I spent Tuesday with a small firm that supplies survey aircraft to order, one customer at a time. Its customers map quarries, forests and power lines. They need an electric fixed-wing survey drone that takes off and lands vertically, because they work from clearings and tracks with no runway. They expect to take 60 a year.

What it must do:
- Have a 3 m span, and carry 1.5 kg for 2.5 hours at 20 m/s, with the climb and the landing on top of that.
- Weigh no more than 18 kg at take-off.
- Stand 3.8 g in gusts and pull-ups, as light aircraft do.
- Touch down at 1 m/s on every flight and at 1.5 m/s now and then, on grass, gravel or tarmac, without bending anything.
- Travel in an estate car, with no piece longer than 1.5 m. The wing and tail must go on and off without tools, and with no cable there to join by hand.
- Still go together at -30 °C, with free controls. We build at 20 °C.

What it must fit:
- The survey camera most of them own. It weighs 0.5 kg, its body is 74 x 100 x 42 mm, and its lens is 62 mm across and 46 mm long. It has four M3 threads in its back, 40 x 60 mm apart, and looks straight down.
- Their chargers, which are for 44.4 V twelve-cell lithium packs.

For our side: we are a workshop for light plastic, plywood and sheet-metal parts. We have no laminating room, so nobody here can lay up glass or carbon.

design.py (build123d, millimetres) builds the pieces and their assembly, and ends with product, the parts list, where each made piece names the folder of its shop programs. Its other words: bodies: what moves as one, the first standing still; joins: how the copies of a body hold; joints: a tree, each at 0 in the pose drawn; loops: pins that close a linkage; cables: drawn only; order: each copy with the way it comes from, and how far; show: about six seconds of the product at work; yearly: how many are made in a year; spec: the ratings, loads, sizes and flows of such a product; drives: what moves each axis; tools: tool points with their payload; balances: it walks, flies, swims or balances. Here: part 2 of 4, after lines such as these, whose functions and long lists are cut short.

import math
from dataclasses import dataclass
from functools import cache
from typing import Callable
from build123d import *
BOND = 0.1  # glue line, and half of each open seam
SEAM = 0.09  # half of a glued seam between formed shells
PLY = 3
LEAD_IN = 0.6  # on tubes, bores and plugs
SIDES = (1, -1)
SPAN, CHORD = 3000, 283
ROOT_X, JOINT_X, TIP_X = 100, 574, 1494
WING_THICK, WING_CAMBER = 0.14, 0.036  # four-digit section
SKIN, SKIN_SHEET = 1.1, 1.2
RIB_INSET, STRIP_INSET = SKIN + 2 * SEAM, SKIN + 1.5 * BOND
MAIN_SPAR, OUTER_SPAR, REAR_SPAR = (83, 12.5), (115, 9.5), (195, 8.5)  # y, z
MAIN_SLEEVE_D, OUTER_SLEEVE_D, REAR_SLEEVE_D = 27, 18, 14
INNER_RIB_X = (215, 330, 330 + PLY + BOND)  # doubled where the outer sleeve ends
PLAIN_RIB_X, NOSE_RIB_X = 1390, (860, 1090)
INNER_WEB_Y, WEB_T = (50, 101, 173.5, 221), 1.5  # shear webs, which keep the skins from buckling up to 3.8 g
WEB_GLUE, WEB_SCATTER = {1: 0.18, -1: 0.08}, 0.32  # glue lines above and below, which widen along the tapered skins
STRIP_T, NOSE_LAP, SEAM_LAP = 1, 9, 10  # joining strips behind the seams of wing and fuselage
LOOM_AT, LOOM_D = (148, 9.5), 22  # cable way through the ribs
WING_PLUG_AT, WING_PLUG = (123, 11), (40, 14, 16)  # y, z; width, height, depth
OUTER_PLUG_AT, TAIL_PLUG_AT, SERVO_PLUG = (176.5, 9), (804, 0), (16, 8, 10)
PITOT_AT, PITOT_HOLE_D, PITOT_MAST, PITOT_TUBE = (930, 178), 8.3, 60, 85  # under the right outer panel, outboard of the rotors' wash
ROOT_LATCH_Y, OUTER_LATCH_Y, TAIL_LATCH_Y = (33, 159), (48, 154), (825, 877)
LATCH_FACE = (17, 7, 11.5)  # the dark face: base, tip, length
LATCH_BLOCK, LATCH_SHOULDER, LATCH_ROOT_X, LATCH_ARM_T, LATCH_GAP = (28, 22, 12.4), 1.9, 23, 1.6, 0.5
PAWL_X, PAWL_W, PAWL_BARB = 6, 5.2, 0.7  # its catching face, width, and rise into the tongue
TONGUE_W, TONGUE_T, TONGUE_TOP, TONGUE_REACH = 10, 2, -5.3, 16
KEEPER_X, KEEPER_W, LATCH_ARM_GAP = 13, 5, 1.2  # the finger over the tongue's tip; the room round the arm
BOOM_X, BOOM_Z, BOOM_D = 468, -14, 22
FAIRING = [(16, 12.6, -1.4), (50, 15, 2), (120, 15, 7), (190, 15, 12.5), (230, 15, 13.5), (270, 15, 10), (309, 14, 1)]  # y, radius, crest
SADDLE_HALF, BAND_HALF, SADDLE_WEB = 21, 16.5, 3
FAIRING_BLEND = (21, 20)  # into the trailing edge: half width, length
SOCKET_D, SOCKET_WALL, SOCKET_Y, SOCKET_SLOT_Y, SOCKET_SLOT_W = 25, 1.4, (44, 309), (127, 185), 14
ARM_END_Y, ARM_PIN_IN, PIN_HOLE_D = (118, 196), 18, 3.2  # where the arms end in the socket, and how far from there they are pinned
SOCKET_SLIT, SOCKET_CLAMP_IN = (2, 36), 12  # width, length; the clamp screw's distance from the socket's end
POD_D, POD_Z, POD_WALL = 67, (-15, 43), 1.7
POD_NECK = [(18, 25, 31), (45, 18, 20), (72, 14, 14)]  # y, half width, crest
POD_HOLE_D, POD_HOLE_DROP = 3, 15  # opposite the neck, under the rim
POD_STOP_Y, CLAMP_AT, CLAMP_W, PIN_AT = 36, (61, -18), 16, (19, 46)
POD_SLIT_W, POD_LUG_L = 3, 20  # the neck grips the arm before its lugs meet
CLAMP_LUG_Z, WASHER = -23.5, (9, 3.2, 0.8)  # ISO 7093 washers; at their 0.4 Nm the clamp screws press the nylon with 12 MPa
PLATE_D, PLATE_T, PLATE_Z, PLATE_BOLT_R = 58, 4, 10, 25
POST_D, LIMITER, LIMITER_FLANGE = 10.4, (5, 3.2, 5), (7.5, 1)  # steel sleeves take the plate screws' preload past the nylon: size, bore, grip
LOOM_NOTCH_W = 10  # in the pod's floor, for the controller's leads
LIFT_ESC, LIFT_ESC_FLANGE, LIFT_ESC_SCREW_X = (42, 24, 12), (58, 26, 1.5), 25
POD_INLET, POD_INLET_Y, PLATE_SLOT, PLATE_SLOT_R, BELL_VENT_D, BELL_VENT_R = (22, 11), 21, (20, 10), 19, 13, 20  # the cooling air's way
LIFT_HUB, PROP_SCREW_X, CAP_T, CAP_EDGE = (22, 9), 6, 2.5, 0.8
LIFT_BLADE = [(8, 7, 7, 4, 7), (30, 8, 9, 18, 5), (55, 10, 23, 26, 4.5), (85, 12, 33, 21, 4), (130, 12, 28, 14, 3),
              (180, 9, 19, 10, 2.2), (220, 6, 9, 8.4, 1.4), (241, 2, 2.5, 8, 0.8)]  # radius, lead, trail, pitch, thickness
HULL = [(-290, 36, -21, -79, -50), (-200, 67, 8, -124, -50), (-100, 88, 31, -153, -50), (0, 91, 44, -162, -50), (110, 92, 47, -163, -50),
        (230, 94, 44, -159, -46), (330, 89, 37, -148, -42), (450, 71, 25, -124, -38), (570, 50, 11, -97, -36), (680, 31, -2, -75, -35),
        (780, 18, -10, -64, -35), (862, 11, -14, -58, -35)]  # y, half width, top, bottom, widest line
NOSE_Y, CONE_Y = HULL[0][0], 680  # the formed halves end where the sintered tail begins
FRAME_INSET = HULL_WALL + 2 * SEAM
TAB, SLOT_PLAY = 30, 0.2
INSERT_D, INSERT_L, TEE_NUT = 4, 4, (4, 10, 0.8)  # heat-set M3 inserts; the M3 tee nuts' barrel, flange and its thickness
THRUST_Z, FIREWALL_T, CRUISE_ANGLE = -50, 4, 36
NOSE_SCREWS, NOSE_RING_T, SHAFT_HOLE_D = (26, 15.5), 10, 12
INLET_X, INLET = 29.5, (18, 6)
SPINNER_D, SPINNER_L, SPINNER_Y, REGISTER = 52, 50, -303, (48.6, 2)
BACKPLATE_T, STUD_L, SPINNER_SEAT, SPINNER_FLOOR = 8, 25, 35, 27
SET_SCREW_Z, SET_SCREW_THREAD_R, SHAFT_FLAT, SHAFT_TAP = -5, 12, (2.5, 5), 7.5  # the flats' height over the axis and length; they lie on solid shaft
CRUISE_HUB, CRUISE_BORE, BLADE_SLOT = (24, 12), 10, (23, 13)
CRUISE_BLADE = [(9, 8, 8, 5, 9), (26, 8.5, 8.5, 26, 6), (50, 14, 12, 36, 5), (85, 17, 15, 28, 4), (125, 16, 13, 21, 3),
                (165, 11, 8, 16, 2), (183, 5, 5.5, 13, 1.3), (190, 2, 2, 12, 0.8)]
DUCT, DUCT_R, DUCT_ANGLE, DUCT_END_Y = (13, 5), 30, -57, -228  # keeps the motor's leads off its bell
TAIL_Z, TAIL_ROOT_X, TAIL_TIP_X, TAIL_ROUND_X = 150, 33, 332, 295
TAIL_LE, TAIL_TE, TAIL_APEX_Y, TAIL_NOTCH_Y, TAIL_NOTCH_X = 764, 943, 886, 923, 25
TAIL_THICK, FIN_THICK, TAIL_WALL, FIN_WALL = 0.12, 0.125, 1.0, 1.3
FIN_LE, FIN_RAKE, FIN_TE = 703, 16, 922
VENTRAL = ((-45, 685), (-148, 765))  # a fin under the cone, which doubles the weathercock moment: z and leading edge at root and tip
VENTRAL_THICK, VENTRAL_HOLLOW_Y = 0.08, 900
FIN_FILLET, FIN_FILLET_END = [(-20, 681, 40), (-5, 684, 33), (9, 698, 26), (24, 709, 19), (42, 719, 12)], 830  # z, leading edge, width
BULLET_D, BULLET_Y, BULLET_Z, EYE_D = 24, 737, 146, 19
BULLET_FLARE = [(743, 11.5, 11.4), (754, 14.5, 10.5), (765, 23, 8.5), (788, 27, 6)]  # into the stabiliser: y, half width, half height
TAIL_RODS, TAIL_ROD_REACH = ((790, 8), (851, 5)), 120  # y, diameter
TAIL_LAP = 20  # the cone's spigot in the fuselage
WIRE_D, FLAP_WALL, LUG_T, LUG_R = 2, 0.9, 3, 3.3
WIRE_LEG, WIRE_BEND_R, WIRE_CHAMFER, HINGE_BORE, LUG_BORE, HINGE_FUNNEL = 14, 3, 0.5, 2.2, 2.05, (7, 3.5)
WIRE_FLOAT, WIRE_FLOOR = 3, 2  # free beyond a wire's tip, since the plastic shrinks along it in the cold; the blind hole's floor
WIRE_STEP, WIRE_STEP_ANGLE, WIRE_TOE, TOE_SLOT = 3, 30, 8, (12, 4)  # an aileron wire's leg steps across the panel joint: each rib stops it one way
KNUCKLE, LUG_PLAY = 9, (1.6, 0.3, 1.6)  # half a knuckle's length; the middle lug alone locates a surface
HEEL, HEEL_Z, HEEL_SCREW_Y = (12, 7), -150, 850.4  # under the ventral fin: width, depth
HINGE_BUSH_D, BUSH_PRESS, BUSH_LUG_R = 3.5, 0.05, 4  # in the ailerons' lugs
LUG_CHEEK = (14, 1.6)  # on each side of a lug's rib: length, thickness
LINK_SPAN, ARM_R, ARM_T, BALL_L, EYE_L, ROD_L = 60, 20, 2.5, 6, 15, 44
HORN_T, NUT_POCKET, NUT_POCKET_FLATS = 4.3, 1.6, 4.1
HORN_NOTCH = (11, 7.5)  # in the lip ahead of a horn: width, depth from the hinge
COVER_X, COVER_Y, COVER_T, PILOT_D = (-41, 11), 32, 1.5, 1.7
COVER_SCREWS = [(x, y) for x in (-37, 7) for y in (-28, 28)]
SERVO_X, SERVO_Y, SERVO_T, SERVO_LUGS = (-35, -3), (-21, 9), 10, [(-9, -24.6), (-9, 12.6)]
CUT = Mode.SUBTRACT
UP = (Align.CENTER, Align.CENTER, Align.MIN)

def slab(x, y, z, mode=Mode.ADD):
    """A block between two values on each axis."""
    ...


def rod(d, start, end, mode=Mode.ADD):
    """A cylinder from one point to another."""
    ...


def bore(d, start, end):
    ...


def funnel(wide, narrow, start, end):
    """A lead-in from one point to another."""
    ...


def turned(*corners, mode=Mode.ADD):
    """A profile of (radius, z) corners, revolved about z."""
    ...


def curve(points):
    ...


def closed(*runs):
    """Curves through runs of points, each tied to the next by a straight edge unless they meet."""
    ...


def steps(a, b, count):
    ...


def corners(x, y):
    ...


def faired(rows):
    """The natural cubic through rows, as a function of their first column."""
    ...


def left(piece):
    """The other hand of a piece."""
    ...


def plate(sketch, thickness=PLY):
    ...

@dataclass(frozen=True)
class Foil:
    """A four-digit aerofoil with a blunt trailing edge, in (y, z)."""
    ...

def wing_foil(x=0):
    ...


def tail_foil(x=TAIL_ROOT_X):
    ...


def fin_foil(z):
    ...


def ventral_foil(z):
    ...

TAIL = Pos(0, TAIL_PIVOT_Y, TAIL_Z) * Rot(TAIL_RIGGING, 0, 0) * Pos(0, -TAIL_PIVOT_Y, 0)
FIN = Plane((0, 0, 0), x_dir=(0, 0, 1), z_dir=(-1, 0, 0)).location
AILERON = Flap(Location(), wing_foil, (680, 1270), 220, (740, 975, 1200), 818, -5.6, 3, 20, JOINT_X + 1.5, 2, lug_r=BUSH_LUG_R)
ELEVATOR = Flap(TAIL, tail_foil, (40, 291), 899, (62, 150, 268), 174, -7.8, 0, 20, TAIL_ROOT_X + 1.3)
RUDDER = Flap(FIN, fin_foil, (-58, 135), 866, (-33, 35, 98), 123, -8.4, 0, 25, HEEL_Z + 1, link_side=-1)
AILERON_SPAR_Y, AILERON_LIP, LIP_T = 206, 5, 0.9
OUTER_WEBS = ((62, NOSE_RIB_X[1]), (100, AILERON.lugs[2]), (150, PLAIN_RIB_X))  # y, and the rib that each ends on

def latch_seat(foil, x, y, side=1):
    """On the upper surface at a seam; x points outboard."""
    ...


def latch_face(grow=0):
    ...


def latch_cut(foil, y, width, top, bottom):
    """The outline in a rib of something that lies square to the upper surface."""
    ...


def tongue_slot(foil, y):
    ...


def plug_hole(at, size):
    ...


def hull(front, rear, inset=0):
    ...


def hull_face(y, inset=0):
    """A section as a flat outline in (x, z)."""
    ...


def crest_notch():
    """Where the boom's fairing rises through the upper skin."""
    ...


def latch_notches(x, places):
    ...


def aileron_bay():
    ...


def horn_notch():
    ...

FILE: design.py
def cover_outline(grow=0):
    with BuildSketch() as outline:
        with Locations((sum(COVER_X) / 2, 0)):
            RectangleRounded(COVER_X[1] - COVER_X[0] + 2 * grow, 2 * (COVER_Y + grow), 3 + grow)
    return outline.sketch


def servo_window():
    """The opening behind a cover, with a land in each corner for its screw."""
    with BuildSketch() as window:
        with Locations((sum(COVER_X) / 2, 0)):
            RectangleRounded(46, 45, 2)
            RectangleRounded(33, 58, 2)
    return window.sketch


def skin_stations(inner, outer):
    return steps(inner, outer, 12 if inner > JOINT_X else 1)


INNER_SKIN_X = (ROOT_X + BOND, JOINT_X - BOND)
BELLY_SKIN_X = (ROOT_X + BOND, BOOM_X - BAND_HALF - 2 * SEAM)
STUB_SKIN_X = (BOOM_X + BAND_HALF + 2 * SEAM, JOINT_X - BOND)
OUTER_SKIN_X = (JOINT_X + BOND, TIP_X - BOND)


def lip_bevel(side):
    """Eases a skin's inner edge where the aileron's nose turns under it."""
    y = AILERON.hinge_y - AILERON_LIP
    def section(x):
        return Wire.make_polygon([(x, y + dy, wing_foil(x).height(y + dy, side) - side * under) for dy, under in ((-4, 1.5), (1, LIP_T - 0.15), (1, 1.5))])
    return Solid.make_loft([section(x) for x in steps(*AILERON.ends, 6)])


def skin(ends, side, cuts=()):
    with BuildPart() as sheet:
        add(Solid.make_loft([closed(wing_foil(x).half(x, side), wing_foil(x).half(x, side, SKIN)[::-1]) for x in skin_stations(*ends)]))
        for cut in cuts:
            extrude(cut, amount=40, both=True, mode=CUT)
        if ends == OUTER_SKIN_X:
            add(lip_bevel(side), mode=CUT)
    return sheet.part


@cache
def make_inner_top_skin_right():
    return skin(INNER_SKIN_X, 1, [*latch_notches(ROOT_X, ROOT_LATCH_Y), crest_notch()])


def make_inner_top_skin_left():
    return left(make_inner_top_skin_right())


def make_inner_bottom_skin():
    return skin(BELLY_SKIN_X, -1)


def make_stub_bottom_skin():
    return skin(STUB_SKIN_X, -1)


@cache
def make_outer_top_skin_right():
    return skin(OUTER_SKIN_X, 1, [*latch_notches(JOINT_X, OUTER_LATCH_Y), aileron_bay()])


def make_outer_top_skin_left():
    return left(make_outer_top_skin_right())


def servo_hole():
    return Pos(AILERON.horn_x, AILERON.hinge_y - LINK_SPAN) * cover_outline(0.4)


@cache
def outer_bottom_skin():
    return skin(OUTER_SKIN_X, -1, [aileron_bay(), horn_notch(), servo_hole()])


def make_outer_bottom_skin_right():
    with BuildPart() as sheet:
        add(outer_bottom_skin())
        bore(PITOT_HOLE_D, (*PITOT_AT, -20), (*PITOT_AT, 5))
    return sheet.part


def make_outer_bottom_skin_left():
    return left(outer_bottom_skin())


MAIN_HOLE, OUTER_HOLE = (MAIN_SPAR, MAIN_SLEEVE_D + 2 * BOND), (OUTER_SPAR, OUTER_SLEEVE_D + 2 * BOND)
REAR_HOLE, DOWEL_HOLE = (REAR_SPAR, REAR_SLEEVE_D + 2 * BOND), (REAR_SPAR, REAR_SLEEVE_D - 2)


def rib(x, holes=(), lights=(), cuts=(), end=None, webs=(), stepped=False):
    """The rib whose inner face is at x. lights: where it is lightened, which also lets cables through; webs: where it is halved from above."""
    foil = wing_foil(x + PLY)
    with BuildSketch() as web:
        add(foil.face(RIB_INSET, end or foil.te - 18, BOND))
        for at, d in holes:
            with Locations(at):
                Circle(d / 2, mode=CUT)
        for y in lights:
            with Locations((y, foil.middle(y))):
                Circle(min([round(foil.depth(y) - 12) / 2, *(abs(y - other) - 5 for other in webs)]), mode=CUT)
        for y in webs:
            with Locations((y, foil.middle(y) - BOND)):
                Rectangle(WEB_T + SLOT_PLAY, foil.depth(y), align=(Align.CENTER, Align.MIN), mode=CUT)
        if stepped:  # for the nose strip
            add(Face(closed(foil.nose(STRIP_INSET + STRIP_T + BOND, NOSE_LAP + 1), foil.nose(0, NOSE_LAP + 1)[::-1])), mode=CUT)
        for cut in cuts:
            add(cut, mode=CUT)
    return plate(web.sketch)


def wire_hole(x, d):
    pivot = AILERON.pivot(x + PLY / 2)
    return (pivot.Y, pivot.Z), d


def wire_slot():
    """Takes the bent end of the aileron's wire, which a hook draws out; the inner panel's rib keeps it in."""
    at, _ = wire_hole(JOINT_X, WIRE_D)
    with BuildSketch() as slot:
        with Locations((at[0] + WIRE_LEG / 2, at[1])):
            SlotCenterToCenter(WIRE_LEG, WIRE_D + 0.3)
        with Locations((at[0] + WIRE_LEG, at[1])):
            Circle(2.5)
    return slot.sketch


def toe_slot():
    """Takes the toe of the aileron's wire, which lies against the outer panel's rib."""
    at, _ = wire_hole(JOINT_X, WIRE_D)
    with BuildSketch() as slot:
        with Locations((at[0] + WIRE_LEG - WIRE_STEP + TOE_SLOT[0] / 2, at[1])):
            SlotOverall(*TOE_SLOT)
    return slot.sketch


def latch_pockets(places):
    return [latch_cut(wing_foil(), y, LATCH_BLOCK[1] + 2 * BOND, 2, -LATCH_BLOCK[2] - BOND) for y in places]


def make_root_rib():
    return rib(ROOT_X, [MAIN_HOLE, REAR_HOLE], [], [plug_hole(WING_PLUG_AT, WING_PLUG), *latch_pockets(ROOT_LATCH_Y)])


def make_inner_rib():
    return rib(ROOT_X, [MAIN_HOLE, OUTER_HOLE, REAR_HOLE, (LOOM_AT, LOOM_D)], [30, 211], webs=INNER_WEB_Y, stepped=True)


def make_joint_rib():
    foil = wing_foil()
    return rib(ROOT_X, [OUTER_HOLE, REAR_HOLE], [22, 82], [plug_hole(OUTER_PLUG_AT, SERVO_PLUG), toe_slot(), *(tongue_slot(foil, y) for y in OUTER_LATCH_Y)])


def make_outer_root_rib():
    return rib(JOINT_X, [OUTER_HOLE, DOWEL_HOLE], [22, 81], [plug_hole(OUTER_PLUG_AT, SERVO_PLUG), wire_slot(), *latch_pockets(OUTER_LATCH_Y)])


END_RIB_X = (AILERON.ends[0] - PLY - BOND, AILERON.ends[1] + BOND)
OUTER_RIB_X = sorted((*END_RIB_X, *AILERON.lugs, *NOSE_RIB_X, PLAIN_RIB_X))


def outer_rib(x, holes, lights, **more):
    return rib(x, holes, lights, webs=[y for y, last in OUTER_WEBS if x < last], stepped=True, **more)


def make_dowel_rib():
    return outer_rib(END_RIB_X[0], [OUTER_HOLE, DOWEL_HOLE, wire_hole(END_RIB_X[0], 6)], [42, 81, 137, 170])


def hinge_rib(x, lights):
    return outer_rib(x, [OUTER_HOLE], lights, end=AILERON_SPAR_Y)


def make_inner_hinge_rib():
    return hinge_rib(AILERON.lugs[0], [44, 81, 137, 176])


def make_middle_hinge_rib():
    return hinge_rib(AILERON.lugs[1], [48, 81, 137, 176])


def make_outer_hinge_rib():
    return hinge_rib(AILERON.lugs[2], [82, 137, 176])


def make_servo_rib():
    return outer_rib(NOSE_RIB_X[0], [OUTER_HOLE], [46, 81, 137, 176], end=AILERON_SPAR_Y)


def make_middle_rib():
    return outer_rib(NOSE_RIB_X[1], [OUTER_HOLE], [81, 137, 176], end=AILERON_SPAR_Y)


def make_aileron_end_rib():
    return outer_rib(END_RIB_X[1], [], [96, 124, 176])


def make_tip_rib():
    return outer_rib(PLAIN_RIB_X, [], [114, 136, 164])


def shear_web(y, ends, ribs, clear=()):
    """Stands between the skins, halved from below over ribs (from, to); clear: notches (from, to, side, depth).

    It is of the skins' ASA, and grows with them.
    """
    def edge(x, side):
        foil, glue = wing_foil(x), min(WEB_GLUE[side] + max(x - JOINT_X - 2 * LATCH_BLOCK[0], 0) / 800, WEB_SCATTER)
        outside = min(side * foil.height(y + way * WEB_T / 2, side) for way in SIDES)
        return x, side * (outside - (SKIN + glue) / math.cos(math.radians(foil.slope(y, side))))

    top, bottom = ([edge(x, side) for x in steps(*ends, 16 if ends[0] > JOINT_X else 1)] for side in SIDES)
    with BuildSketch() as web:
        add(Face(closed(bottom, top[::-1])))
        for start, end in ribs:
            with Locations(((start + end) / 2, wing_foil(end).middle(y) + BOND)):
                Rectangle(end - start + SLOT_PLAY, 40, align=(Align.CENTER, Align.MAX), mode=CUT)
        for start, end, side, depth in clear:
            with Locations(((start + end) / 2, wing_foil(start).height(y, side))):
                RectangleRounded(end - start, 2 * depth, 2, mode=CUT)
        for start, end in zip([ends[0], *(end for _, end in ribs)], [*(start for start, _ in ribs), ends[1]]):
            for x in steps(start, end, max(round((end - start) / 38), 1) * 2)[1::2]:
                d = round(wing_foil(x).depth(y) - 15)
                if d > 6 and not any(a - d / 2 - 4 < x < b + d / 2 + 4 for a, b, _, _ in clear):
                    with Locations((x, wing_foil(x).middle(y))):
                        Circle(d / 2, mode=CUT)
    return plate(web.sketch, WEB_T)


INNER_BAY_X, STUB_BAY_X = (ROOT_X + PLY + 2 * BOND, BOOM_X - SADDLE_HALF - BOND), (BOOM_X + SADDLE_HALF + BOND, JOINT_X - PLY - 2 * BOND)
OUTER_BAY_X = (JOINT_X + PLY + 2 * BOND, NOSE_RIB_X[1] + PLY / 2, TIP_X - 10)


def inner_web(number):
    return shear_web(INNER_WEB_Y[number], INNER_BAY_X, [(INNER_RIB_X[0], INNER_RIB_X[0] + PLY), (INNER_RIB_X[1], INNER_RIB_X[2] + PLY)])


def outer_web(number, clear=()):
    y, last = OUTER_WEBS[number]
    return shear_web(y, (OUTER_BAY_X[0], last - BOND), [(x, x + PLY) for x in OUTER_RIB_X if x < last], clear)


def make_inner_nose_web():
    return inner_web(0)


def make_inner_main_web():
    return inner_web(1)


def make_inner_rear_web():
    return inner_web(2)


def make_inner_trailing_web():
    return inner_web(3)


def make_outer_nose_web():
    return outer_web(0)


def make_outer_main_web():
    return outer_web(1)


def make_outer_rear_web():
    """Notched for the rear latch and the aileron's servo."""
    return outer_web(2, [(JOINT_X, JOINT_X + LATCH_BLOCK[0] + 2, 1, LATCH_BLOCK[2] + 1), (AILERON.horn_x + COVER_X[0] - 7, AILERON.horn_x + COVER_X[1] + 7, -1, 14)])


def nose_strip(inner, outer):
    """Both skins lap on it at the leading edge; at the trailing edge they close on a bead of cement 6 wide."""
    def section(x):
        outside, inside = ([(x, *p) for p in wing_foil(x).nose(inset, NOSE_LAP)] for inset in (STRIP_INSET, STRIP_INSET + STRIP_T))
        return closed(outside, inside[::-1])

    with BuildPart() as strip:
        add(Solid.make_loft([section(x) for x in steps(inner, outer, 6 if inner > JOINT_X else 1)]))
    return strip.part


def make_inner_nose_strip():
    return nose_strip(*INNER_BAY_X)


def make_stub_nose_strip():
    return nose_strip(*STUB_BAY_X)


def make_outer_nose_strip_right():
    return nose_strip(OUTER_BAY_X[0], OUTER_BAY_X[1] - BOND)


def make_outer_nose_strip_left():
    return left(make_outer_nose_strip_right())


def make_tip_nose_strip_right():
    return nose_strip(OUTER_BAY_X[1] + BOND, OUTER_BAY_X[2])


def make_tip_nose_strip_left():
    return left(make_tip_nose_strip_right())


LUG_BODY_W = PLY + 2 * (BOND + LUG_CHEEK[1])


def make_aileron_spar():
    """Closes the wing ahead of the aileron; the hinge lugs pass through it."""
    y, stations = AILERON_SPAR_Y + PLY, steps(*AILERON.ends, 6)
    top, bottom = ([(x, wing_foil(x).height(y, side) - side * RIB_INSET) for x in stations] for side in SIDES)
    with BuildSketch() as web:
        add(Face(closed(bottom, top[::-1])))
        with Locations([(x + PLY / 2, AILERON.pivot(x).Z) for x in AILERON.lugs]):
            Rectangle(LUG_BODY_W + SLOT_PLAY, 2 * BUSH_LUG_R + SLOT_PLAY, mode=CUT)
    return plate(web.sketch)


def make_hinge_lug():
    """Its fork is bonded on a rib, through the aileron spar; its eye, about z, takes a bush that can be renewed once the aileron is off. x points aft."""
    rib_end = AILERON_SPAR_Y - AILERON.hinge_y
    with BuildPart() as lug:
        with BuildSketch():
            Circle(BUSH_LUG_R)
            Rectangle(-rib_end, 2 * BUSH_LUG_R, align=(Align.MAX, Align.CENTER))
            Circle(HINGE_BUSH_D / 2, mode=CUT)
        extrude(amount=LUG_T / 2, both=True)
        slab((rib_end - LUG_CHEEK[0], rib_end + PLY), (-BUSH_LUG_R, BUSH_LUG_R), (-LUG_BODY_W / 2, LUG_BODY_W / 2))
        slab((rib_end - LUG_CHEEK[0], rib_end + BOND), (-BUSH_LUG_R, BUSH_LUG_R), (-PLY / 2 - BOND, PLY / 2 + BOND), CUT)
    return lug.part


@cache
def make_wing_tip_right():
    foil, width = wing_foil(TIP_X), SPAN / 2 - TIP_X
    shrunk = lambda by: Foil(foil.le + 1.3 * by, foil.te - 0.8 * by, WING_THICK * (1 - by / 9), WING_CAMBER, foil.edge * (1 - by / 12))
    with BuildPart() as tip:
        add(Solid.make_loft([shrunk(by).section(TIP_X + BOND + (width - BOND) * out) for out, by in ((0, 0), (0.45, 1), (0.8, 3), (1, 6))]))
        add(Solid.make_loft([wing_foil(x).section(x, RIB_INSET, foil.te - 18) for x in (TIP_X - 8, TIP_X + BOND)]))
    return tip.part


def make_wing_tip_left():
    return left(make_wing_tip_right())


def fairing_section(y):
    radius, top = faired(FAIRING)(y)
    flank = [(radius * math.cos(a), y, BOOM_Z + math.sin(a) * (top - BOOM_Z if a > 0 else radius)) for a in steps(-math.pi / 2, math.pi / 2, 12)]
    return closed(flank, [(-x, y, z) for x, y, z in flank[::-1]])


SOCKET_CLAMP_Y = (SOCKET_Y[0] + SOCKET_CLAMP_IN, SOCKET_Y[1] - SOCKET_CLAMP_IN)
ARM_PIN_Y = (ARM_END_Y[0] - ARM_PIN_IN, ARM_END_Y[1] + ARM_PIN_IN)


def make_boom_saddle():
    """A broad rib on all three spars, with the boom's fairing, and under it a slit clamp and a pin's boss for each arm."""
    foil = wing_foil()
    band = Face(closed([(y, z) for _, y, z in foil.half(0, -1)], [(CHORD, -SEAM), (0, -SEAM)]))
    with BuildPart() as saddle:
        extrude(Plane.YZ * foil.face(RIB_INSET, CHORD - 22), amount=SADDLE_HALF, both=True)
        extrude(Plane.YZ * band, amount=BAND_HALF, both=True)
        add(Solid.make_loft([fairing_section(y) for y in steps(FAIRING[0][0], FAIRING[-1][0], 12)]))
        with BuildSketch() as blend:
            (half, length), edge = FAIRING_BLEND, CHORD + 2 * BOND
            with BuildLine():
                ThreePointArc((half, edge), (half - 8.5, edge + 6), (6, edge + length))
                Polyline((6, edge + length), (0, edge + length), (0, edge), (half, edge))
            make_face()
            mirror(about=Plane.YZ)
        extrude(amount=foil.edge, both=True)
        for clamp_y, pin_y in zip(SOCKET_CLAMP_Y, ARM_PIN_Y):
            slab((-CLAMP_W / 2, CLAMP_W / 2), (clamp_y - 7, clamp_y + 7), (BOOM_Z + CLAMP_LUG_Z, BOOM_Z - 8))
            rod(10, (0, pin_y, BOOM_Z), (0, pin_y, BOOM_Z - PIN_AT[0]))
        with BuildSketch(Plane.YZ) as windows:
            add(foil.face(RIB_INSET + 2, 230))
            with Locations((0, 1)):
                Rectangle(600, 40, align=(Align.CENTER, Align.MAX), mode=CUT)
            with Locations(((MAIN_SPAR[0] + OUTER_SPAR[0]) / 2 - 2, 0)):
                Rectangle(60, 80, mode=CUT)
            with Locations((REAR_SPAR[0] - 10, 0)):
                Rectangle(80, 80, align=(Align.MIN, Align.CENTER), mode=CUT)
        extrude(amount=SADDLE_HALF + 1, both=True, mode=CUT)
        for y in INNER_WEB_Y[::2]:  # posts in the windows, on which two shear webs end
            for side in SIDES:
                slab((side * (SADDLE_HALF - PLY), side * SADDLE_HALF), (y - WEB_T, y + WEB_T), (0, foil.height(y) - RIB_INSET - 1))
        bore(BOOM_D + 0.4, (0, -5, BOOM_Z), (0, SOCKET_Y[0], BOOM_Z))
        bore(SOCKET_D + 2 * BOND, (0, SOCKET_Y[0], BOOM_Z), (0, SOCKET_Y[1] + 1, BOOM_Z))
        with BuildSketch(Plane.XZ.offset(-SOCKET_SLOT_Y[1])):  # the looms' way down, with a flared mouth
            flank = [(SOCKET_SLOT_W / 2, BOOM_Z), (SOCKET_SLOT_W / 2, -3), (SOCKET_SLOT_W + 1, 2)]
            Polygon(*flank, *((-x, z) for x, z in flank[::-1]), align=None)
        extrude(amount=SOCKET_SLOT_Y[1] - SOCKET_SLOT_Y[0], mode=CUT)
        bore(OUTER_HOLE[1], (-30, *OUTER_SPAR), (30, *OUTER_SPAR))
        for at, d in (MAIN_HOLE, REAR_HOLE):
            for side in SIDES:
                bore(d, (side * SADDLE_WEB / 2, *at), (side * 30, *at))
        for clamp_y, pin_y, slit in zip(SOCKET_CLAMP_Y, ARM_PIN_Y, ((0, SOCKET_Y[0] + SOCKET_SLIT[1]), (SOCKET_Y[1] - SOCKET_SLIT[1], SOCKET_Y[1] + 1))):
            slab((-SOCKET_SLIT[0] / 2, SOCKET_SLIT[0] / 2), slit, (BOOM_Z, BOOM_Z - 30), CUT)
            bore(3.4, (-CLAMP_W, clamp_y, BOOM_Z + CLAMP_AT[1]), (CLAMP_W, clamp_y, BOOM_Z + CLAMP_AT[1]))
            bore(INSERT_D, (0, pin_y, BOOM_Z), (0, pin_y, BOOM_Z - PIN_AT[0]))
    return saddle.part


def make_boom_socket():
    """Joins a boom's two arms under the spars, and closes on them at its slit ends; the motor looms enter by its slot."""
    with BuildPart() as socket:
        rod(SOCKET_D, (SOCKET_Y[0], 0, 0), (SOCKET_Y[1], 0, 0))
        bore(SOCKET_D - 2 * SOCKET_WALL, (SOCKET_Y[0], 0, 0), (SOCKET_Y[1], 0, 0))
        with BuildSketch():
            with Locations((sum(SOCKET_SLOT_Y) / 2, 0)):
                SlotOverall(SOCKET_SLOT_Y[1] - SOCKET_SLOT_Y[0], SOCKET_SLOT_W)
        extrude(amount=SOCKET_D, mode=CUT)
        with BuildSketch():
            with Locations([(end, 0) for end in SOCKET_Y]):
                SlotOverall(2 * SOCKET_SLIT[1], SOCKET_SLIT[0])
            with Locations([(y, 0) for y in ARM_PIN_Y]):
                Circle(PIN_HOLE_D / 2)
        extrude(amount=-SOCKET_D, mode=CUT)
    return socket.part


def make_latch():
    """Its dark face is a button on a springy arm. The arm's loop carries a pawl, which snaps up into the tongue's window and is drawn deeper by a pull.

    A fixed finger, about which the arm forks, holds the tongue's tip down on the pawl.
    """
    length, width, depth = LATCH_BLOCK
    half, top, floor = LATCH_FACE[0] / 2, -LATCH_SHOULDER - 0.3, 1 - depth
    bar, eye = TONGUE_TOP - TONGUE_T - 0.3, TONGUE_W / 2 + LATCH_GAP
    with BuildPart() as latch:
        slab((BOND, length), (-width / 2, width / 2), (-depth, -LATCH_SHOULDER))
        slab((0, LATCH_ROOT_X), (-half - LATCH_ARM_GAP, half + LATCH_ARM_GAP), (floor, 0), CUT)
        slab((0, LATCH_ROOT_X), (-half, half), (top - LATCH_ARM_T, top))
        extrude(latch_face(), amount=top)
        slab((0, PAWL_X + 2), (-half, half), (bar - 1.8, top))
        slab((0, PAWL_X + 2), (-eye, eye), (bar, top - LATCH_ARM_T), CUT)
        with BuildSketch(Plane.XZ):  # the mouth's lead-in
            Polygon((0, bar - 0.9), (2.5, bar), (0, bar), align=None)
        extrude(amount=eye, both=True, mode=CUT)
        with BuildSketch(Plane.XZ):
            Polygon((2.5, bar), (PAWL_X, bar), (PAWL_X, bar + 0.3 + PAWL_BARB), (PAWL_X - 0.8, bar + 0.3 + PAWL_BARB), align=None)
        extrude(amount=PAWL_W / 2, both=True)
        slab((KEEPER_X - LATCH_ARM_GAP, LATCH_ROOT_X), (-KEEPER_W / 2 - LATCH_ARM_GAP, KEEPER_W / 2 + LATCH_ARM_GAP), (floor, top), CUT)
        with BuildSketch(Plane.XZ):
            over, heel = TONGUE_TOP + BOND, TONGUE_REACH + 1
            Polygon((KEEPER_X, top), (KEEPER_X, over + 1), (KEEPER_X + 1, over), (heel, over), (heel, floor), (LATCH_ROOT_X, floor), (LATCH_ROOT_X, top), align=None)
        extrude(amount=KEEPER_W / 2, both=True)
        slab((0, LATCH_GAP), (-half - BOND, half + BOND), (floor, 0), CUT)
    return latch.part


def tongue_windows(*sides, seam=0):
    length = PAWL_X - 1
    with BuildSketch() as windows:
        with Locations([(side * (seam + PAWL_X + BOND - length / 2), 0) for side in sides]):
            Rectangle(length, PAWL_W + 0.8)
    return windows.sketch

def make_wing_tongue():
    """Its head bears on the rib's inner face."""
    with BuildSketch() as tongue:
        with Locations((TONGUE_REACH, 0)):
            RectangleRounded(TONGUE_REACH + PLY + 5, TONGUE_W, 2, align=(Align.MAX, Align.CENTER))
        with Locations((-PLY - BOND, 0)):
            Rectangle(6, TONGUE_W + 6, align=(Align.MAX, Align.CENTER))
        add(tongue_windows(1), mode=CUT)
    return plate(tongue.sketch, TONGUE_T)


def make_tail_tongue():
    with BuildSketch() as tongue:
        RectangleRounded(2 * (TAIL_ROOT_X + TONGUE_REACH), TONGUE_W, 2)
        add(tongue_windows(*SIDES, seam=TAIL_ROOT_X), mode=CUT)
    return plate(tongue.sketch, TONGUE_T)


# Control surfaces and their drives

def flap_section(flap, x, wall=0):
    foil, pivot, r = flap.foil(x), flap.pivot(x), flap.radius(x) - wall
    end = foil.te - (10 if wall else 0)
    top, bottom = ([(x, pivot.Y, pivot.Z + side * r), *((x, y, foil.height(y, side) - side * wall) for y in steps(pivot.Y, end, 3)[1:])] for side in SIDES)
    nose = Edge.make_three_point_arc(bottom[0], (x, pivot.Y - r, pivot.Z), top[0])
    return Wire([nose, curve(top), Edge.make_line(top[-1], bottom[-1]), curve(bottom[::-1])])


def control_surface(flap):
    """Hollow, with a round nose about the hinge wire, a knuckle at each lug, and the horn; a funnel leads the wire into each block."""
    inner, outer, eye = flap.ends[0] + flap.gap, flap.ends[1] - flap.gap, flap.horn_eye()
    blocks = [(inner, inner + 5.5), (flap.horn_x - 5, flap.horn_x + 5), *((x + LUG_T / 2 - KNUCKLE, x + LUG_T / 2 + KNUCKLE + 1) for x in flap.lugs),
              (flap.wire_to, flap.wire_to + WIRE_FLOAT + WIRE_FLOOR)]
    with BuildPart() as room:
        add(Solid.make_loft([flap_section(flap, x, FLAP_WALL) for x in steps(inner + 1.5, outer - 1.5, 6)]))
        for block in blocks:
            slab(block, (flap.hinge_y - 20, flap.hinge_y + 7), (-20, 30), CUT)
    with BuildPart() as surface:
        add(Solid.make_loft([flap_section(flap, x) for x in steps(inner, outer, 6)]))
        face = flap.horn_x + flap.link_side * ARM_T / 2
        with BuildSketch(Plane.YZ.offset(face)):
            root = flap.pivot(flap.horn_x).Z
            Polygon((eye.Y - 3.2, eye.Z), (eye.Y + 3, eye.Z - 1), (flap.hinge_y + 18, root - 2), (flap.hinge_y - 2, root - 2), align=None)
            with Locations((eye.Y, eye.Z)):
                Circle(3.3)
                Circle(1.1, mode=CUT)
        extrude(amount=-flap.link_side * HORN_T)
        with BuildSketch(Plane.YZ.offset(face - flap.link_side * HORN_T)):  # holds the link's nut
            link = flap.pivot(flap.horn_x) - (flap.pad() * Pos(0, 0, SERVO_T / 2)).position
            with Locations((eye.Y, eye.Z)):
                Circle(3.3)
                RegularPolygon(NUT_POCKET_FLATS / 2, 6, major_radius=False, rotation=math.degrees(math.atan2(link.Z, link.Y)), mode=CUT)
        extrude(amount=-flap.link_side * NUT_POCKET)
        add(room.part, mode=CUT)
        for x, play in zip(flap.lugs, LUG_PLAY):
            slab((x - play, x + LUG_T + play), (flap.hinge_y - 20, flap.hinge_y + flap.lug_r + 1), (-20, 30), CUT)
        bore(HINGE_BORE, flap.pivot(inner - 1), flap.pivot(flap.wire_to + WIRE_FLOAT))
        for x, _ in blocks:
            if x < flap.wire_to:
                funnel(HINGE_FUNNEL[0], HINGE_BORE - BOND, flap.pivot(x - BOND), flap.pivot(x + HINGE_FUNNEL[1]))
        for x in (inner, outer):  # powder holes
            y = flap.hinge_y + 10
            bore(4.2, (x - 2, y, flap.foil(x).middle(y)), (x + 2, y, flap.foil(x).middle(y)))
    return surface.part


@cache
def make_aileron_right():
    return control_surface(AILERON)


def make_aileron_left():
    return left(make_aileron_right())


@cache
def make_elevator_right():
    return control_surface(ELEVATOR)


def make_elevator_left():
    return left(make_elevator_right())


def make_rudder():
    return control_surface(RUDDER)


def wire_corners(flap):
    """From the tip to the end of the leg, in (x, z)."""
    run = WIRE_STEP / math.tan(math.radians(WIRE_STEP_ANGLE))
    stepped = [(WIRE_LEG - run / 2, 0), (WIRE_LEG + run / 2, -WIRE_STEP), (WIRE_LEG + WIRE_TOE, -WIRE_STEP)]
    return [(0, flap.wire_to - flap.wire_from), (0, 0), *(stepped if flap is AILERON else [(WIRE_LEG, 0)])]


def hinge_wire(flap):
    """Chamfered, and bent at z = 0 toward x; the bent end lies trapped, so that it needs no glue and can be drawn again."""
    with BuildPart() as wire:
        with BuildLine(Plane.XZ):
            FilletPolyline(*wire_corners(flap), radius=WIRE_BEND_R)
        with BuildSketch(Plane.XY.offset(flap.wire_to - flap.wire_from)):
            Circle(WIRE_D / 2)
        sweep()
        chamfer([edge for face in wire.faces().filter_by(GeomType.PLANE) for edge in face.edges()], WIRE_CHAMFER)
    return wire.part


def make_aileron_wire():
    return hinge_wire(AILERON)


def make_elevator_wire():
    return hinge_wire(ELEVATOR)


def make_rudder_wire():
    return hinge_wire(RUDDER)


def make_servo_cover():
    """The servo is screwed to its inside; the arm swings in its slot."""
    with BuildPart() as cover:
        extrude(cover_outline(), amount=-COVER_T)
        for x, y in SERVO_LUGS:
            rod(6, (x, y, 0), (x, y, SERVO_T / 2))
            bore(PILOT_D, (x, y, -0.5), (x, y, SERVO_T / 2))
        with BuildSketch():
            SlotOverall(19, ARM_T + 2, rotation=90)
            with Locations(COVER_SCREWS):
                Circle(1.25)
        extrude(amount=-COVER_T, mode=CUT)
    return cover.part


def make_servo_frame():
    """Bonded inside the wing's lower skin, with a boss for each of the cover's screws."""
    with BuildPart() as frame:
        extrude(cover_outline(5), amount=2)
        for x, y in COVER_SCREWS:
            rod(6, (x, y, 0), (x, y, 6))
            bore(PILOT_D, (x, y, 0), (x, y, 6))
        extrude(servo_window(), amount=6, mode=CUT)
    return frame.part


def servo_pad(flap):
    """Material left in a sintered shell round its servo's opening."""
    return flap.pad() * Pos(0, 0, -6) * plate(cover_outline(2), 11)


def servo_opening(flap):
    with BuildPart() as opening:
        extrude(cover_outline(0.3), amount=-10)
        extrude(servo_window(), amount=5.5)
        for x, y in COVER_SCREWS:
            rod(PILOT_D, (x, y, 0), (x, y, 6))
    return flap.pad() * opening.part


def flap_room(flap):
    """The cove that a surface swings in, less the lugs that carry its wire; their holes are opened in line with a long drill."""
    inner, outer = flap.ends
    with BuildPart() as cove:
        add(Solid.make_loft([Wire.make_circle(flap.radius(x) + 0.7, Plane(flap.pivot(x), z_dir=(1, 0, 0))) for x in steps(inner, outer, 4)]))
        slab((inner, outer), (flap.hinge_y - 4, flap.hinge_y + 90), (-25, 25))
        slab((flap.horn_x - HORN_NOTCH[0] / 2, flap.horn_x + HORN_NOTCH[0] / 2), (flap.hinge_y - HORN_NOTCH[1], flap.hinge_y), (-25, -2))
        for x in flap.lugs:
            slab((x, x + LUG_T), (flap.hinge_y - 12, flap.hinge_y), (-LUG_R, LUG_R), CUT)
            bore(2 * LUG_R, flap.pivot(x), flap.pivot(x + LUG_T))
        rod(LUG_BORE, flap.pivot(inner), flap.pivot(outer))
    return cove.part


def wire_way(flap, toward):
    """The hole by which a wire enters a sintered piece, and the groove for its bent end, which points along y or against it."""
    start, y, half = flap.wire_from - WIRE_D, flap.hinge_y, WIRE_D / 2 + 0.15
    with BuildPart() as way:
        rod(HINGE_BORE, flap.pivot(start), flap.pivot(flap.ends[0] + 1))
        slab((start, flap.wire_from + half), (y, y + toward * (WIRE_LEG + 0.3)), (-half, half))
        slab((start, flap.wire_from + WIRE_BEND_R + 0.5), (y - toward * half, y + toward * (WIRE_BEND_R + 0.5)), (-half, half))
    return way.part


# Tail

@cache
def make_stabiliser_right():
    root, spar = TAIL_ROOT_X + BOND, ELEVATOR.hinge_y - 8.5
    length, width, depth = LATCH_BLOCK
    seats = [latch_seat(tail_foil(), TAIL_ROOT_X, y) for y in TAIL_LATCH_Y]
    stations = [root + (TAIL_TIP_X - 1 - root) * math.sin(a) for a in steps(0, 0.47 * math.pi, 16)]
    with BuildPart() as room:
        add(Solid.make_loft([tail_foil(x).section(x, TAIL_WALL, spar) for x in steps(root + 2, TAIL_ROUND_X + 4, 10)]))
        for x in (TAIL_ROD_REACH, 235):  # ribs
            slab((x, x + 2), (TAIL_LE, TAIL_TE), (-15, 15), CUT)
            rod(9, (x, 830, 0), (x + 2, 830, 0))
        for y, d in TAIL_RODS:
            bore(d + 2.4, (root, y, 0), (TAIL_ROD_REACH + 1, y, 0))
        for seat in seats:
            add(Solid.make_box(length + 1.5, width + 3, depth + 3, Plane((0, -width / 2 - 1.5, -depth - 1.5))).moved(seat), mode=CUT)
        add(servo_pad(ELEVATOR), mode=CUT)
    with BuildPart() as half:
        add(Solid.make_loft([tail_foil(x).section(x) for x in stations]))
        add(room.part, mode=CUT)
        add(flap_room(ELEVATOR), mode=CUT)
        add(wire_way(ELEVATOR, 1), mode=CUT)
        add(servo_opening(ELEVATOR), mode=CUT)
        for y, d in TAIL_RODS:
            bore(d + 0.3, (TAIL_ROOT_X, y, 0), (TAIL_ROD_REACH + 0.5, y, 0))
            funnel(d + 0.3 + 2 * LEAD_IN, d, (TAIL_ROOT_X, y, 0), (root + LEAD_IN, y, 0))
        bore(5, (TAIL_ROOT_X, TAIL_LE + 13, 0), (root + 3, TAIL_LE + 13, 0))  # powder hole
        extrude(Plane.YZ.offset(TAIL_ROOT_X) * plug_hole(TAIL_PLUG_AT, SERVO_PLUG), amount=SERVO_PLUG[2], dir=(1, 0, 0), mode=CUT)
        for seat in seats:
            add(Solid.make_box(length + BOND, width + 2 * BOND, depth - LATCH_SHOULDER + 2 * BOND, Plane((0, -width / 2 - BOND, -depth - BOND))).moved(seat),
                mode=CUT)
            add(seat * Pos(0, 0, -3) * plate(latch_face(0.2), 5), mode=CUT)
    return half.part


def make_stabiliser_left():
    return left(make_stabiliser_right())


def make_fin():
    """The end of the tail cone, the fin, the ventral fin under it, and the saddle that takes both stabiliser halves."""
    foil, half, end = tail_foil(), TAIL_ROOT_X - BOND, HULL[-1][0]
    spar, heel, (root, tip), roof = RUDDER.hinge_y - 11, HEEL_Z, (z for z, _ in VENTRAL), RUDDER.ends[0] - 5
    across_tail = lambda y: [(TAIL * Pos(side * TAIL_ROOT_X, y, 0)).position for side in SIDES]
    with BuildPart() as saddle:
        extrude(Plane.YZ * foil.face(), amount=half, both=True)
        with BuildSketch():
            Polygon(*((side * x, y) for side in SIDES for x, y in ((TAIL_NOTCH_X, TAIL_NOTCH_Y), (half - 1, TAIL_TE + 1))[::side]), align=None)
        extrude(amount=10, both=True, mode=CUT)
    with BuildPart() as blade:
        add(Solid.make_loft([fin_foil(z).section(z) for z in (-36, TAIL_Z + 2)]))
    with BuildPart() as keel_room:
        add(Solid.make_loft([ventral_foil(z).section(z, TAIL_WALL, VENTRAL_HOLLOW_Y) for z in (tip + FIN_WALL, root - 1)]).moved(FIN))
        slab((-HEEL[0], HEEL[0]), (spar - 6, FIN_TE), (roof, root), CUT)
    with BuildPart() as room:
        add(Solid.make_loft([fin_foil(z).section(z, FIN_WALL, spar) for z in (-30, TAIL_Z)]).moved(FIN))
        add(hull(CONE_Y - TAIL_LAP - 1, CONE_Y + 4, FRAME_INSET + FIN_WALL))
        add(hull(CONE_Y + 2, spar - 2, FIN_WALL))
        add(keel_room.part)
        extrude(TAIL * (Plane.YZ * foil.face(FIN_WALL, ELEVATOR.hinge_y)), amount=half - PLY, both=True)
        for y, d in TAIL_RODS:
            bore(d + 2.6, *across_tail(y))
        bore(BULLET_D, (0, BULLET_Y, BULLET_Z), (0, BULLET_Y + 24, BULLET_Z))
        add(FIN * servo_pad(RUDDER), mode=CUT)
    with BuildPart() as fin:
        add(hull(CONE_Y + BOND, end))
        add(hull(CONE_Y - TAIL_LAP, CONE_Y + 1, FRAME_INSET))
        add(FIN * blade.part)
        add(Solid.make_loft([ventral_foil(z).section(z) for z in (tip, root)]).moved(FIN))
        add(Solid.make_loft([Foil(le, FIN_FILLET_END, width / (FIN_FILLET_END - le)).section(z) for z, le, width in FIN_FILLET]).moved(FIN))
        add(TAIL * saddle.part)
        rod(BULLET_D, (0, BULLET_Y, BULLET_Z), (0, 800, BULLET_Z))
        add(Solid.make_loft([Wire([Edge.make_ellipse(wide, high, Plane((0, y, BULLET_Z), x_dir=(1, 0, 0), z_dir=(0, 1, 0)))]) for y, wide, high in BULLET_FLARE]))
        add(room.part, mode=CUT)
        rod(8, (0, HEEL_SCREW_Y, heel), (0, HEEL_SCREW_Y, heel + 12))
        add(FIN * flap_room(RUDDER), mode=CUT)
        with BuildSketch(Plane.XY.offset(heel)):  # the rudder's wire goes in here, and a screw's head keeps it
            with Locations((0, (HEEL_SCREW_Y + RUDDER.hinge_y) / 2)):
                SlotCenterToCenter(RUDDER.hinge_y - HEEL_SCREW_Y, HEEL[0], rotation=90)
        extrude(amount=HEEL[1])
        add(FIN * wire_way(RUDDER, -1), mode=CUT)
        funnel(6, HINGE_BORE - BOND, (0, RUDDER.hinge_y, roof), (0, RUDDER.hinge_y, roof + 3))
        bore(5, (0, VENTRAL[1][1] + 40, tip), (0, VENTRAL[1][1] + 40, tip + 2 * FIN_WALL))  # lets out powder and water
        bore(3.2, (0, HEEL_SCREW_Y, heel), (0, HEEL_SCREW_Y, heel + WIRE_D + 0.2))
        bore(2.3, (0, HEEL_SCREW_Y, heel), (0, HEEL_SCREW_Y, heel + 10.5))
        add(FIN * servo_opening(RUDDER), mode=CUT)
        bore(EYE_D + 2 * BOND, (0, BULLET_Y, BULLET_Z), (0, BULLET_Y + 20, BULLET_Z))
        bore(9, (0, BULLET_Y, BULLET_Z), (0, BULLET_Y + 34, BULLET_Z))
        for y, d in TAIL_RODS:
            bore(d + 2 * BOND, *across_tail(y))
        for hole in (plug_hole(TAIL_PLUG_AT, SERVO_PLUG), *(tongue_slot(foil, y) for y in TAIL_LATCH_Y)):
            extrude(TAIL * (Plane.YZ * hole), amount=TAIL_ROOT_X, both=True, mode=CUT)
    return fin.part


# Lift units

def bolt_circle(r):
    return corners(r * math.sqrt(0.5), r * math.sqrt(0.5))


@dataclass(frozen=True)
class Outrunner:
    """A brushless motor."""
    d: float
    length: float
    base: tuple  # diameter, thickness
    core: tuple  # diameter, from, to
    bolts: tuple  # thread, circle
    shaft_from: float

    @property
    def bearings(self):
        return 3, self.core[2] - 3.5

    @property
    def bolt_spots(self):
        return bolt_circle(self.bolts[1] / 2)


LIFT_MOTOR = Outrunner(61, 30, (36, 5), (52, 8, 24), (3, 25), 1)
CRUISE_MOTOR = Outrunner(50, 52, (46, 7), (41, 13, 43), (4, 30), -19)
SHAFT_D, BEARING, TEETH, POLES, BELL_BOSS = 6, (6, 15, 5), 12, 14, 2  # 696 bearings
PLATE_BOLTS, FIREWALL_BOLTS = bolt_circle(PLATE_BOLT_R), CRUISE_MOTOR.bolt_spots


def make_pod():
    """A cup round the motor, with a slit neck that clamps on the arm; a screw pins it against turning.

    Air passes floor, plate, winding and bell. The controller is screwed into the floor, with its fins outside in the rotor's wash;
    its leads pass the notch that joins its window to an air inlet.
    """
    r, (bottom, top) = POD_D / 2, POD_Z
    (end, radius, _), (pin_x, pin_y) = POD_NECK[-1], PIN_AT
    with BuildPart() as pod:
        with Locations((0, 0, bottom)):
            Cylinder(r, top - bottom, align=UP)
        fillet(pod.edges().group_by(Axis.Z)[0], 4)
        add(Solid.make_loft([Wire([Edge.make_ellipse(half, (high + radius) / 2, Plane((0, y, (high - radius) / 2), x_dir=(1, 0, 0), z_dir=(0, 1, 0)))])
                             for y, half, high in POD_NECK]))
        slab((-CLAMP_W / 2, CLAMP_W / 2), (CLAMP_AT[0] - POD_LUG_L / 2, CLAMP_AT[0] + POD_LUG_L / 2), (CLAMP_LUG_Z, -8))
        rod(10, (0, pin_y, 0), (pin_x, pin_y, 0))
        turned((0, bottom + POD_WALL), (r - 4, bottom + POD_WALL), (r - POD_WALL, bottom + 4), (r - POD_WALL, top), (0, top), mode=CUT)
        with Locations((0, 0, bottom + 2.5)), PolarLocations((PLATE_BOLT_R + r - 1) / 2, 4, 45):  # tie the posts to the wall
            Box(r - 1 - PLATE_BOLT_R, 3, PLATE_Z - bottom - 2.5, align=UP)
        for x, y in PLATE_BOLTS:
            rod(POST_D, (x, y, bottom + 1), (x, y, PLATE_Z))
            bore(LIMITER[0] + 2 * BOND, (x, y, bottom), (x, y, PLATE_Z))
            bore(LIMITER_FLANGE[0] + 0.4, (x, y, bottom), (x, y, PLATE_Z - LIMITER[2]))
        for side in SIDES:
            rod(6, (side * LIFT_ESC_SCREW_X, 0, bottom), (side * LIFT_ESC_SCREW_X, 0, bottom + 7))
            bore(PILOT_D, (side * LIFT_ESC_SCREW_X, 0, bottom), (side * LIFT_ESC_SCREW_X, 0, bottom + 7))
        bore(BOOM_D + 0.2, (0, POD_STOP_Y, 0), (0, end, 0))
        funnel(BOOM_D + 0.2 + 2 * LEAD_IN, BOOM_D, (0, end, 0), (0, end - LEAD_IN, 0))
        bore(POD_HOLE_D, (0, -r - 1, top - POD_HOLE_DROP), (0, 3 - r, top - POD_HOLE_DROP))
        bore(PIN_HOLE_D, (0, pin_y, 0), (pin_x, pin_y, 0))
        bore(INSERT_D, (pin_x - INSERT_L - 1.5, pin_y, 0), (pin_x, pin_y, 0))
        bore(BOOM_D - 4, (0, r - 8, 0), (0, POD_STOP_Y, 0))
        slab((-POD_SLIT_W / 2, POD_SLIT_W / 2), (POD_STOP_Y + 6, end), (-30, 0), CUT)
        bore(3.4, (-CLAMP_W, *CLAMP_AT), (CLAMP_W, *CLAMP_AT))
        with BuildSketch(Plane.XY.offset(bottom)):
            RectangleRounded(LIFT_ESC[0] + 0.6, LIFT_ESC[1] + 0.6, 3)
            with Locations([(0, side * POD_INLET_Y) for side in SIDES]):
                SlotOverall(*POD_INLET)
            Rectangle(LOOM_NOTCH_W, POD_INLET_Y, align=(Align.CENTER, Align.MIN))
        extrude(amount=POD_WALL, mode=CUT)
    return pod.part


def make_motor_plate():
    """Carries the motor; its slots lie under the openings in the motor's base."""
    with BuildPart() as mount:
        with BuildSketch():
            Circle(PLATE_D / 2)
            Circle(5, mode=CUT)
            with Locations(PLATE_BOLTS):
                Circle(1.5, mode=CUT)
            with PolarLocations(PLATE_SLOT_R, 4):
                SlotOverall(*PLATE_SLOT, rotation=90, mode=CUT)
        extrude(amount=PLATE_T)
        with Locations([Pos(x, y, 0) * Rot(180, 0, 0) for x, y in LIFT_MOTOR.bolt_spots]):
            CounterSinkHole(1.7, 3.36, counter_sink_angle=90)
    return mount.part


def make_propeller_cap():
    r = LIFT_HUB[0] / 2
    with BuildPart() as cap:
        turned((0, 0), (r, 0), (r, CAP_T - CAP_EDGE), (r - CAP_EDGE, CAP_T), (0, CAP_T))
        for side in SIDES:
            bore(3.2, (side * PROP_SCREW_X, 0, 0), (side * PROP_SCREW_X, 0, CAP_T))
    return cap.part


# Cruise drive

def inlets():
    with BuildSketch() as slots:
        with Locations([(side * INLET_X, 0) for side in SIDES]):
            SlotOverall(*INLET, rotation=90)
    return slots.sketch


def make_firewall():
    """The nose's black face, with an air inlet on each side of the spinner; z points forward."""
    with BuildPart() as wall:
        with BuildSketch():
            add(Pos(0, -THRUST_Z) * hull_face(NOSE_Y))
            add(inlets(), mode=CUT)
            Circle(SHAFT_HOLE_D / 2, mode=CUT)
        extrude(amount=FIREWALL_T, dir=(0, 0, 1))
        with Locations([(x, y, FIREWALL_T) for x, y in FIREWALL_BOLTS]):
            CounterSinkHole(2.25, 4.48, counter_sink_angle=90)
        with Locations([(x, y, FIREWALL_T) for x, y in corners(*NOSE_SCREWS)]):
            CounterSinkHole(1.7, 3.36, counter_sink_angle=90)
    return wall.part


DUCT_PLACE = Pos(0, 0, THRUST_Z) * Rot(0, -DUCT_ANGLE, 0)  # x points out from the shaft


def make_nose_ring():
    """Bonded in the nose; the firewall is screwed to it, so that the motor comes out forward. Its duct leads the motor's wires past the bell."""
    rear, (wide, high) = NOSE_Y + NOSE_RING_T, DUCT
    with BuildPart() as duct:
        slab((DUCT_R - high / 2 - 1, DUCT_R + high / 2 + 1), (rear - 1, DUCT_END_Y), (-wide / 2 - 1, wide / 2 + 1))
        slab((DUCT_R + high / 2 - 1, DUCT_R + high), (NOSE_Y, rear + 12), (-wide, wide), CUT)
    with BuildPart() as way:
        slab((DUCT_R - high / 2, DUCT_R + high / 2), (NOSE_Y, DUCT_END_Y), (-wide / 2, wide / 2))
        slab((CRUISE_MOTOR.d / 2 - 2, DUCT_R + 2 * high), (NOSE_Y, rear), (-wide / 2, wide / 2))
    with BuildPart() as ring:
        add(hull(NOSE_Y + 2, rear, FRAME_INSET))
        add(hull(NOSE_Y, NOSE_Y + 3, FRAME_INSET + 0.3))
        add(DUCT_PLACE * duct.part)
        add(DUCT_PLACE * way.part, mode=CUT)
        bore(CRUISE_MOTOR.d + 2.4, (0, NOSE_Y, THRUST_Z), (0, rear, THRUST_Z))
        slab((-INLET_X - INLET[1] / 2, INLET_X + INLET[1] / 2), (NOSE_Y, rear), (THRUST_Z - INLET[0] / 2, THRUST_Z + INLET[0] / 2), CUT)
        for x, z in corners(*NOSE_SCREWS):
            bore(INSERT_D, (x, NOSE_Y, THRUST_Z + z), (x, NOSE_Y + 7.5, THRUST_Z + z))
    return ring.part


SHAFT_END, ADAPTER_SEAT_END = SPINNER_Y - NOSE_Y - CRUISE_MOTOR.shaft_from, CRUISE_HUB[1] - 1  # ahead of the backplate's face
SET_SCREW_ANGLES = (0, 90)


def make_propeller_adapter():
    """Backplate, propeller seat and M8 stud in one; z = 0 is the face that the propeller bears on.

    The spinner's screw passes through it into the shaft's end, and draws it down on that end. The set screws' holes go right through, for balance.
    """
    r, (register, step), seat = SPINNER_D / 2, REGISTER, CRUISE_BORE / 2 - 0.02
    with BuildPart() as adapter:
        turned((0, -BACKPLATE_T), (r, -BACKPLATE_T), (r, -step), (register / 2 - 0.03, -step), (register / 2 - 0.03, 0), (seat, 0),
               (seat, ADAPTER_SEAT_END - 1),
               (4, ADAPTER_SEAT_END), (4, STUD_L - 0.8), (3.2, STUD_L), (0, STUD_L))
        bore(SHAFT_D, (0, 0, -BACKPLATE_T), (0, 0, SHAFT_END - 0.5))
        bore(SHAFT_D - 0.2, (0, 0, -BACKPLATE_T), (0, 0, SHAFT_END))
        funnel(SHAFT_D + 1, SHAFT_D - 1, (0, 0, -BACKPLATE_T), (0, 0, 1 - BACKPLATE_T))
        bore(3.4, (0, 0, 0), (0, 0, STUD_L))
        for x, y in ((1, 0), (0, 1), (-1, 0), (0, -1)):
            bore(4, (0, 0, SET_SCREW_Z), (x * r, y * r, SET_SCREW_Z))
            bore(4.2, (x * SET_SCREW_THREAD_R, y * SET_SCREW_THREAD_R, SET_SCREW_Z), (x * r, y * r, SET_SCREW_Z))
    return adapter.part


SPINNER_ARC = [(SPINNER_D / 2, 3), (16.8, 27), (3.8, SPINNER_L)]
SPINNER_INSIDE = [(REGISTER[0] / 2, -REGISTER[1]), (REGISTER[0] / 2, 1), (20.5, 13), (14.5, SPINNER_FLOOR)]


def make_spinner():
    with BuildPart() as spinner:
        with BuildSketch(Plane.XZ):
            with BuildLine():
                ThreePointArc(*SPINNER_ARC)
                Polyline(SPINNER_ARC[-1], (3, SPINNER_L), (3, SPINNER_SEAT), (1.7, SPINNER_SEAT), (1.7, SPINNER_FLOOR), *SPINNER_INSIDE[::-1],
                         (SPINNER_D / 2, -REGISTER[1]), SPINNER_ARC[0])
            make_face()
        revolve(axis=Axis.Z)
        slab((-SPINNER_D, SPINNER_D), (-BLADE_SLOT[0] / 2, BLADE_SLOT[0] / 2), (-REGISTER[1], BLADE_SLOT[1]), CUT)
    return spinner.part


# Bought units

def stator(motor):
    (base, sole), (core, low, high) = motor.base, motor.core
    with BuildPart() as fixed:
        turned((BEARING[1] / 2, 0), (base / 2, 0), (base / 2, sole), (9.5, sole), (9.5, high + 1.5), (BEARING[1] / 2, high + 1.5),
               (BEARING[1] / 2, motor.bearings[1]),
               (6.5, motor.bearings[1]), (6.5, motor.bearings[0] + BEARING[2]), (BEARING[1] / 2, motor.bearings[0] + BEARING[2]))
        with BuildSketch(Plane.XY.offset(low)):
            Circle(12)
            with PolarLocations(core / 4, TEETH):
                Rectangle(core / 2 - 0.4, 3)
            Circle(9, mode=CUT)
        extrude(amount=high - low)
        for x, y in motor.bolt_spots:
            bore(motor.bolts[0], (x, y, 0), (x, y, sole))
        if motor is LIFT_MOTOR:  # four arms, with air and the leads between them
            with BuildSketch():
                with PolarLocations(20.5, 4):
                    Circle(10)
            extrude(amount=sole, mode=CUT)
    return fixed.part


def winding(motor):
    core, low, high = motor.core
    with BuildPart() as coils:
        turned((12.2, low - 2), (core / 2 - 2, low - 2), (core / 2 - 2, high + 2), (12.2, high + 2))
        with BuildSketch(Plane.XY.offset(low)):
            with PolarLocations(core / 4, TEETH):
                Rectangle(core / 2, 3)
        extrude(amount=high - low, mode=CUT)
        with BuildSketch(Plane.XY.offset(low - 1)):
            with PolarLocations(core / 4, TEETH, 180 / TEETH):
                Rectangle(core / 2, 0.8)
        extrude(amount=high - low + 3, mode=CUT)
    return coils.part


def bell(motor):
    r, (core, low, high), shaft = motor.d / 2, motor.core, SHAFT_D / 2
    with BuildPart() as rotor:
        turned((0, motor.shaft_from), (shaft, motor.shaft_from), (shaft, motor.bearings[0] - 0.7), (4.4, motor.bearings[0] - 0.7), (4.4, motor.bearings[0]),
               (shaft, motor.bearings[0]), (shaft, high + 1.5), (4.4, high + 1.5), (4.4, high + 2), (10, high + 2), (10, motor.length - 2),
               (r - 1.5, motor.length - 2),
               (r - 1.5, low - 2), (r, low - 2), (r, motor.length - 1), (r - 1, motor.length), (0, motor.length))
        with BuildSketch(Plane.XY.offset(low)):  # magnets
            with PolarLocations((core / 2 + r) / 2 - 0.4, POLES):
                Rectangle(r - core / 2 - 1.6, core / 6)
        extrude(amount=high - low)
        if motor is LIFT_MOTOR:
            top = motor.length + BELL_BOSS
            rod(20, (0, 0, motor.length), (0, 0, top))
            rod(4, (0, 0, top), (0, 0, top + 4))
            for side in SIDES:
                bore(3, (side * PROP_SCREW_X, 0, top), (side * PROP_SCREW_X, 0, top - 5.5))
        else:  # the shaft has two closed flats, and a tapped end
            chamfer(rotor.edges().group_by(Axis.Z)[0], 0.7)
            bore(3, (0, 0, motor.shaft_from), (0, 0, motor.shaft_from + SHAFT_TAP))
            with Locations((0, 0, motor.shaft_from + SHAFT_END - SET_SCREW_Z)), Locations([Rot(0, 0, -angle) for angle in SET_SCREW_ANGLES]):
                with Locations((SHAFT_FLAT[0] + 1, 0, 0)):
                    Box(2, SHAFT_D, SHAFT_FLAT[1], mode=CUT)
        with BuildSketch(Plane.XY.offset(motor.length)):  # vents
            with PolarLocations(BELL_VENT_R if motor is LIFT_MOTOR else 16, 6):
                Circle(BELL_VENT_D / 2 if motor is LIFT_MOTOR else 3.5)
        extrude(amount=-2, mode=CUT)
    return rotor.part


def propeller(rows, hub, hand, holes):
    """Two twisted blades along x; hand 1 turns anticlockwise seen from +z, where it pulls."""
    def section(r, lead, trail, pitch, thick):
        c, s = math.cos(math.radians(pitch)), math.sin(math.radians(pitch))
        outline = Foil(-lead, trail, thick / (lead + trail), 0.03, 0.25).outline()[::2]
        return closed([(r, hand * (-aft * c - up * s), hub[1] / 2 - aft * s + up * c) for aft, up in outline])

    row = faired(rows)
    stations = [rows[0][0] + (rows[-1][0] - rows[0][0]) * (1 - math.cos(a)) / 2 for a in steps(0, math.pi, 12)]
    blade = Solid.make_loft([section(r, *row(r)) for r in stations])
    with BuildPart() as prop:
        Cylinder(hub[0] / 2, hub[1], align=UP)
        with PolarLocations(0, 2):
            add(blade)
        for x, d in holes:
            bore(d, (x, 0, 0), (x, 0, hub[1]))
    return prop.part


def make_lift_propeller(hand):
    return propeller(LIFT_BLADE, LIFT_HUB, hand, [(0, 4.05), (PROP_SCREW_X, 3.2), (-PROP_SCREW_X, 3.2)])


def make_cruise_propeller():
    return propeller(CRUISE_BLADE, CRUISE_HUB, 1, [(0, CRUISE_BORE)])


def case(size, corner=2, fins=0):
    """An electronic unit on z = 0, with cooling grooves if it has them."""
    with BuildPart() as unit:
        with BuildSketch():
            RectangleRounded(*size[:2], corner)
        extrude(amount=size[2])
        if fins:
            with Locations((0, 0, size[2])), GridLocations(size[0] / (fins + 1), 0, fins, 1):
                Box(size[0] / (fins + 1) / 2, size[1], 5, mode=CUT)
    return unit.part
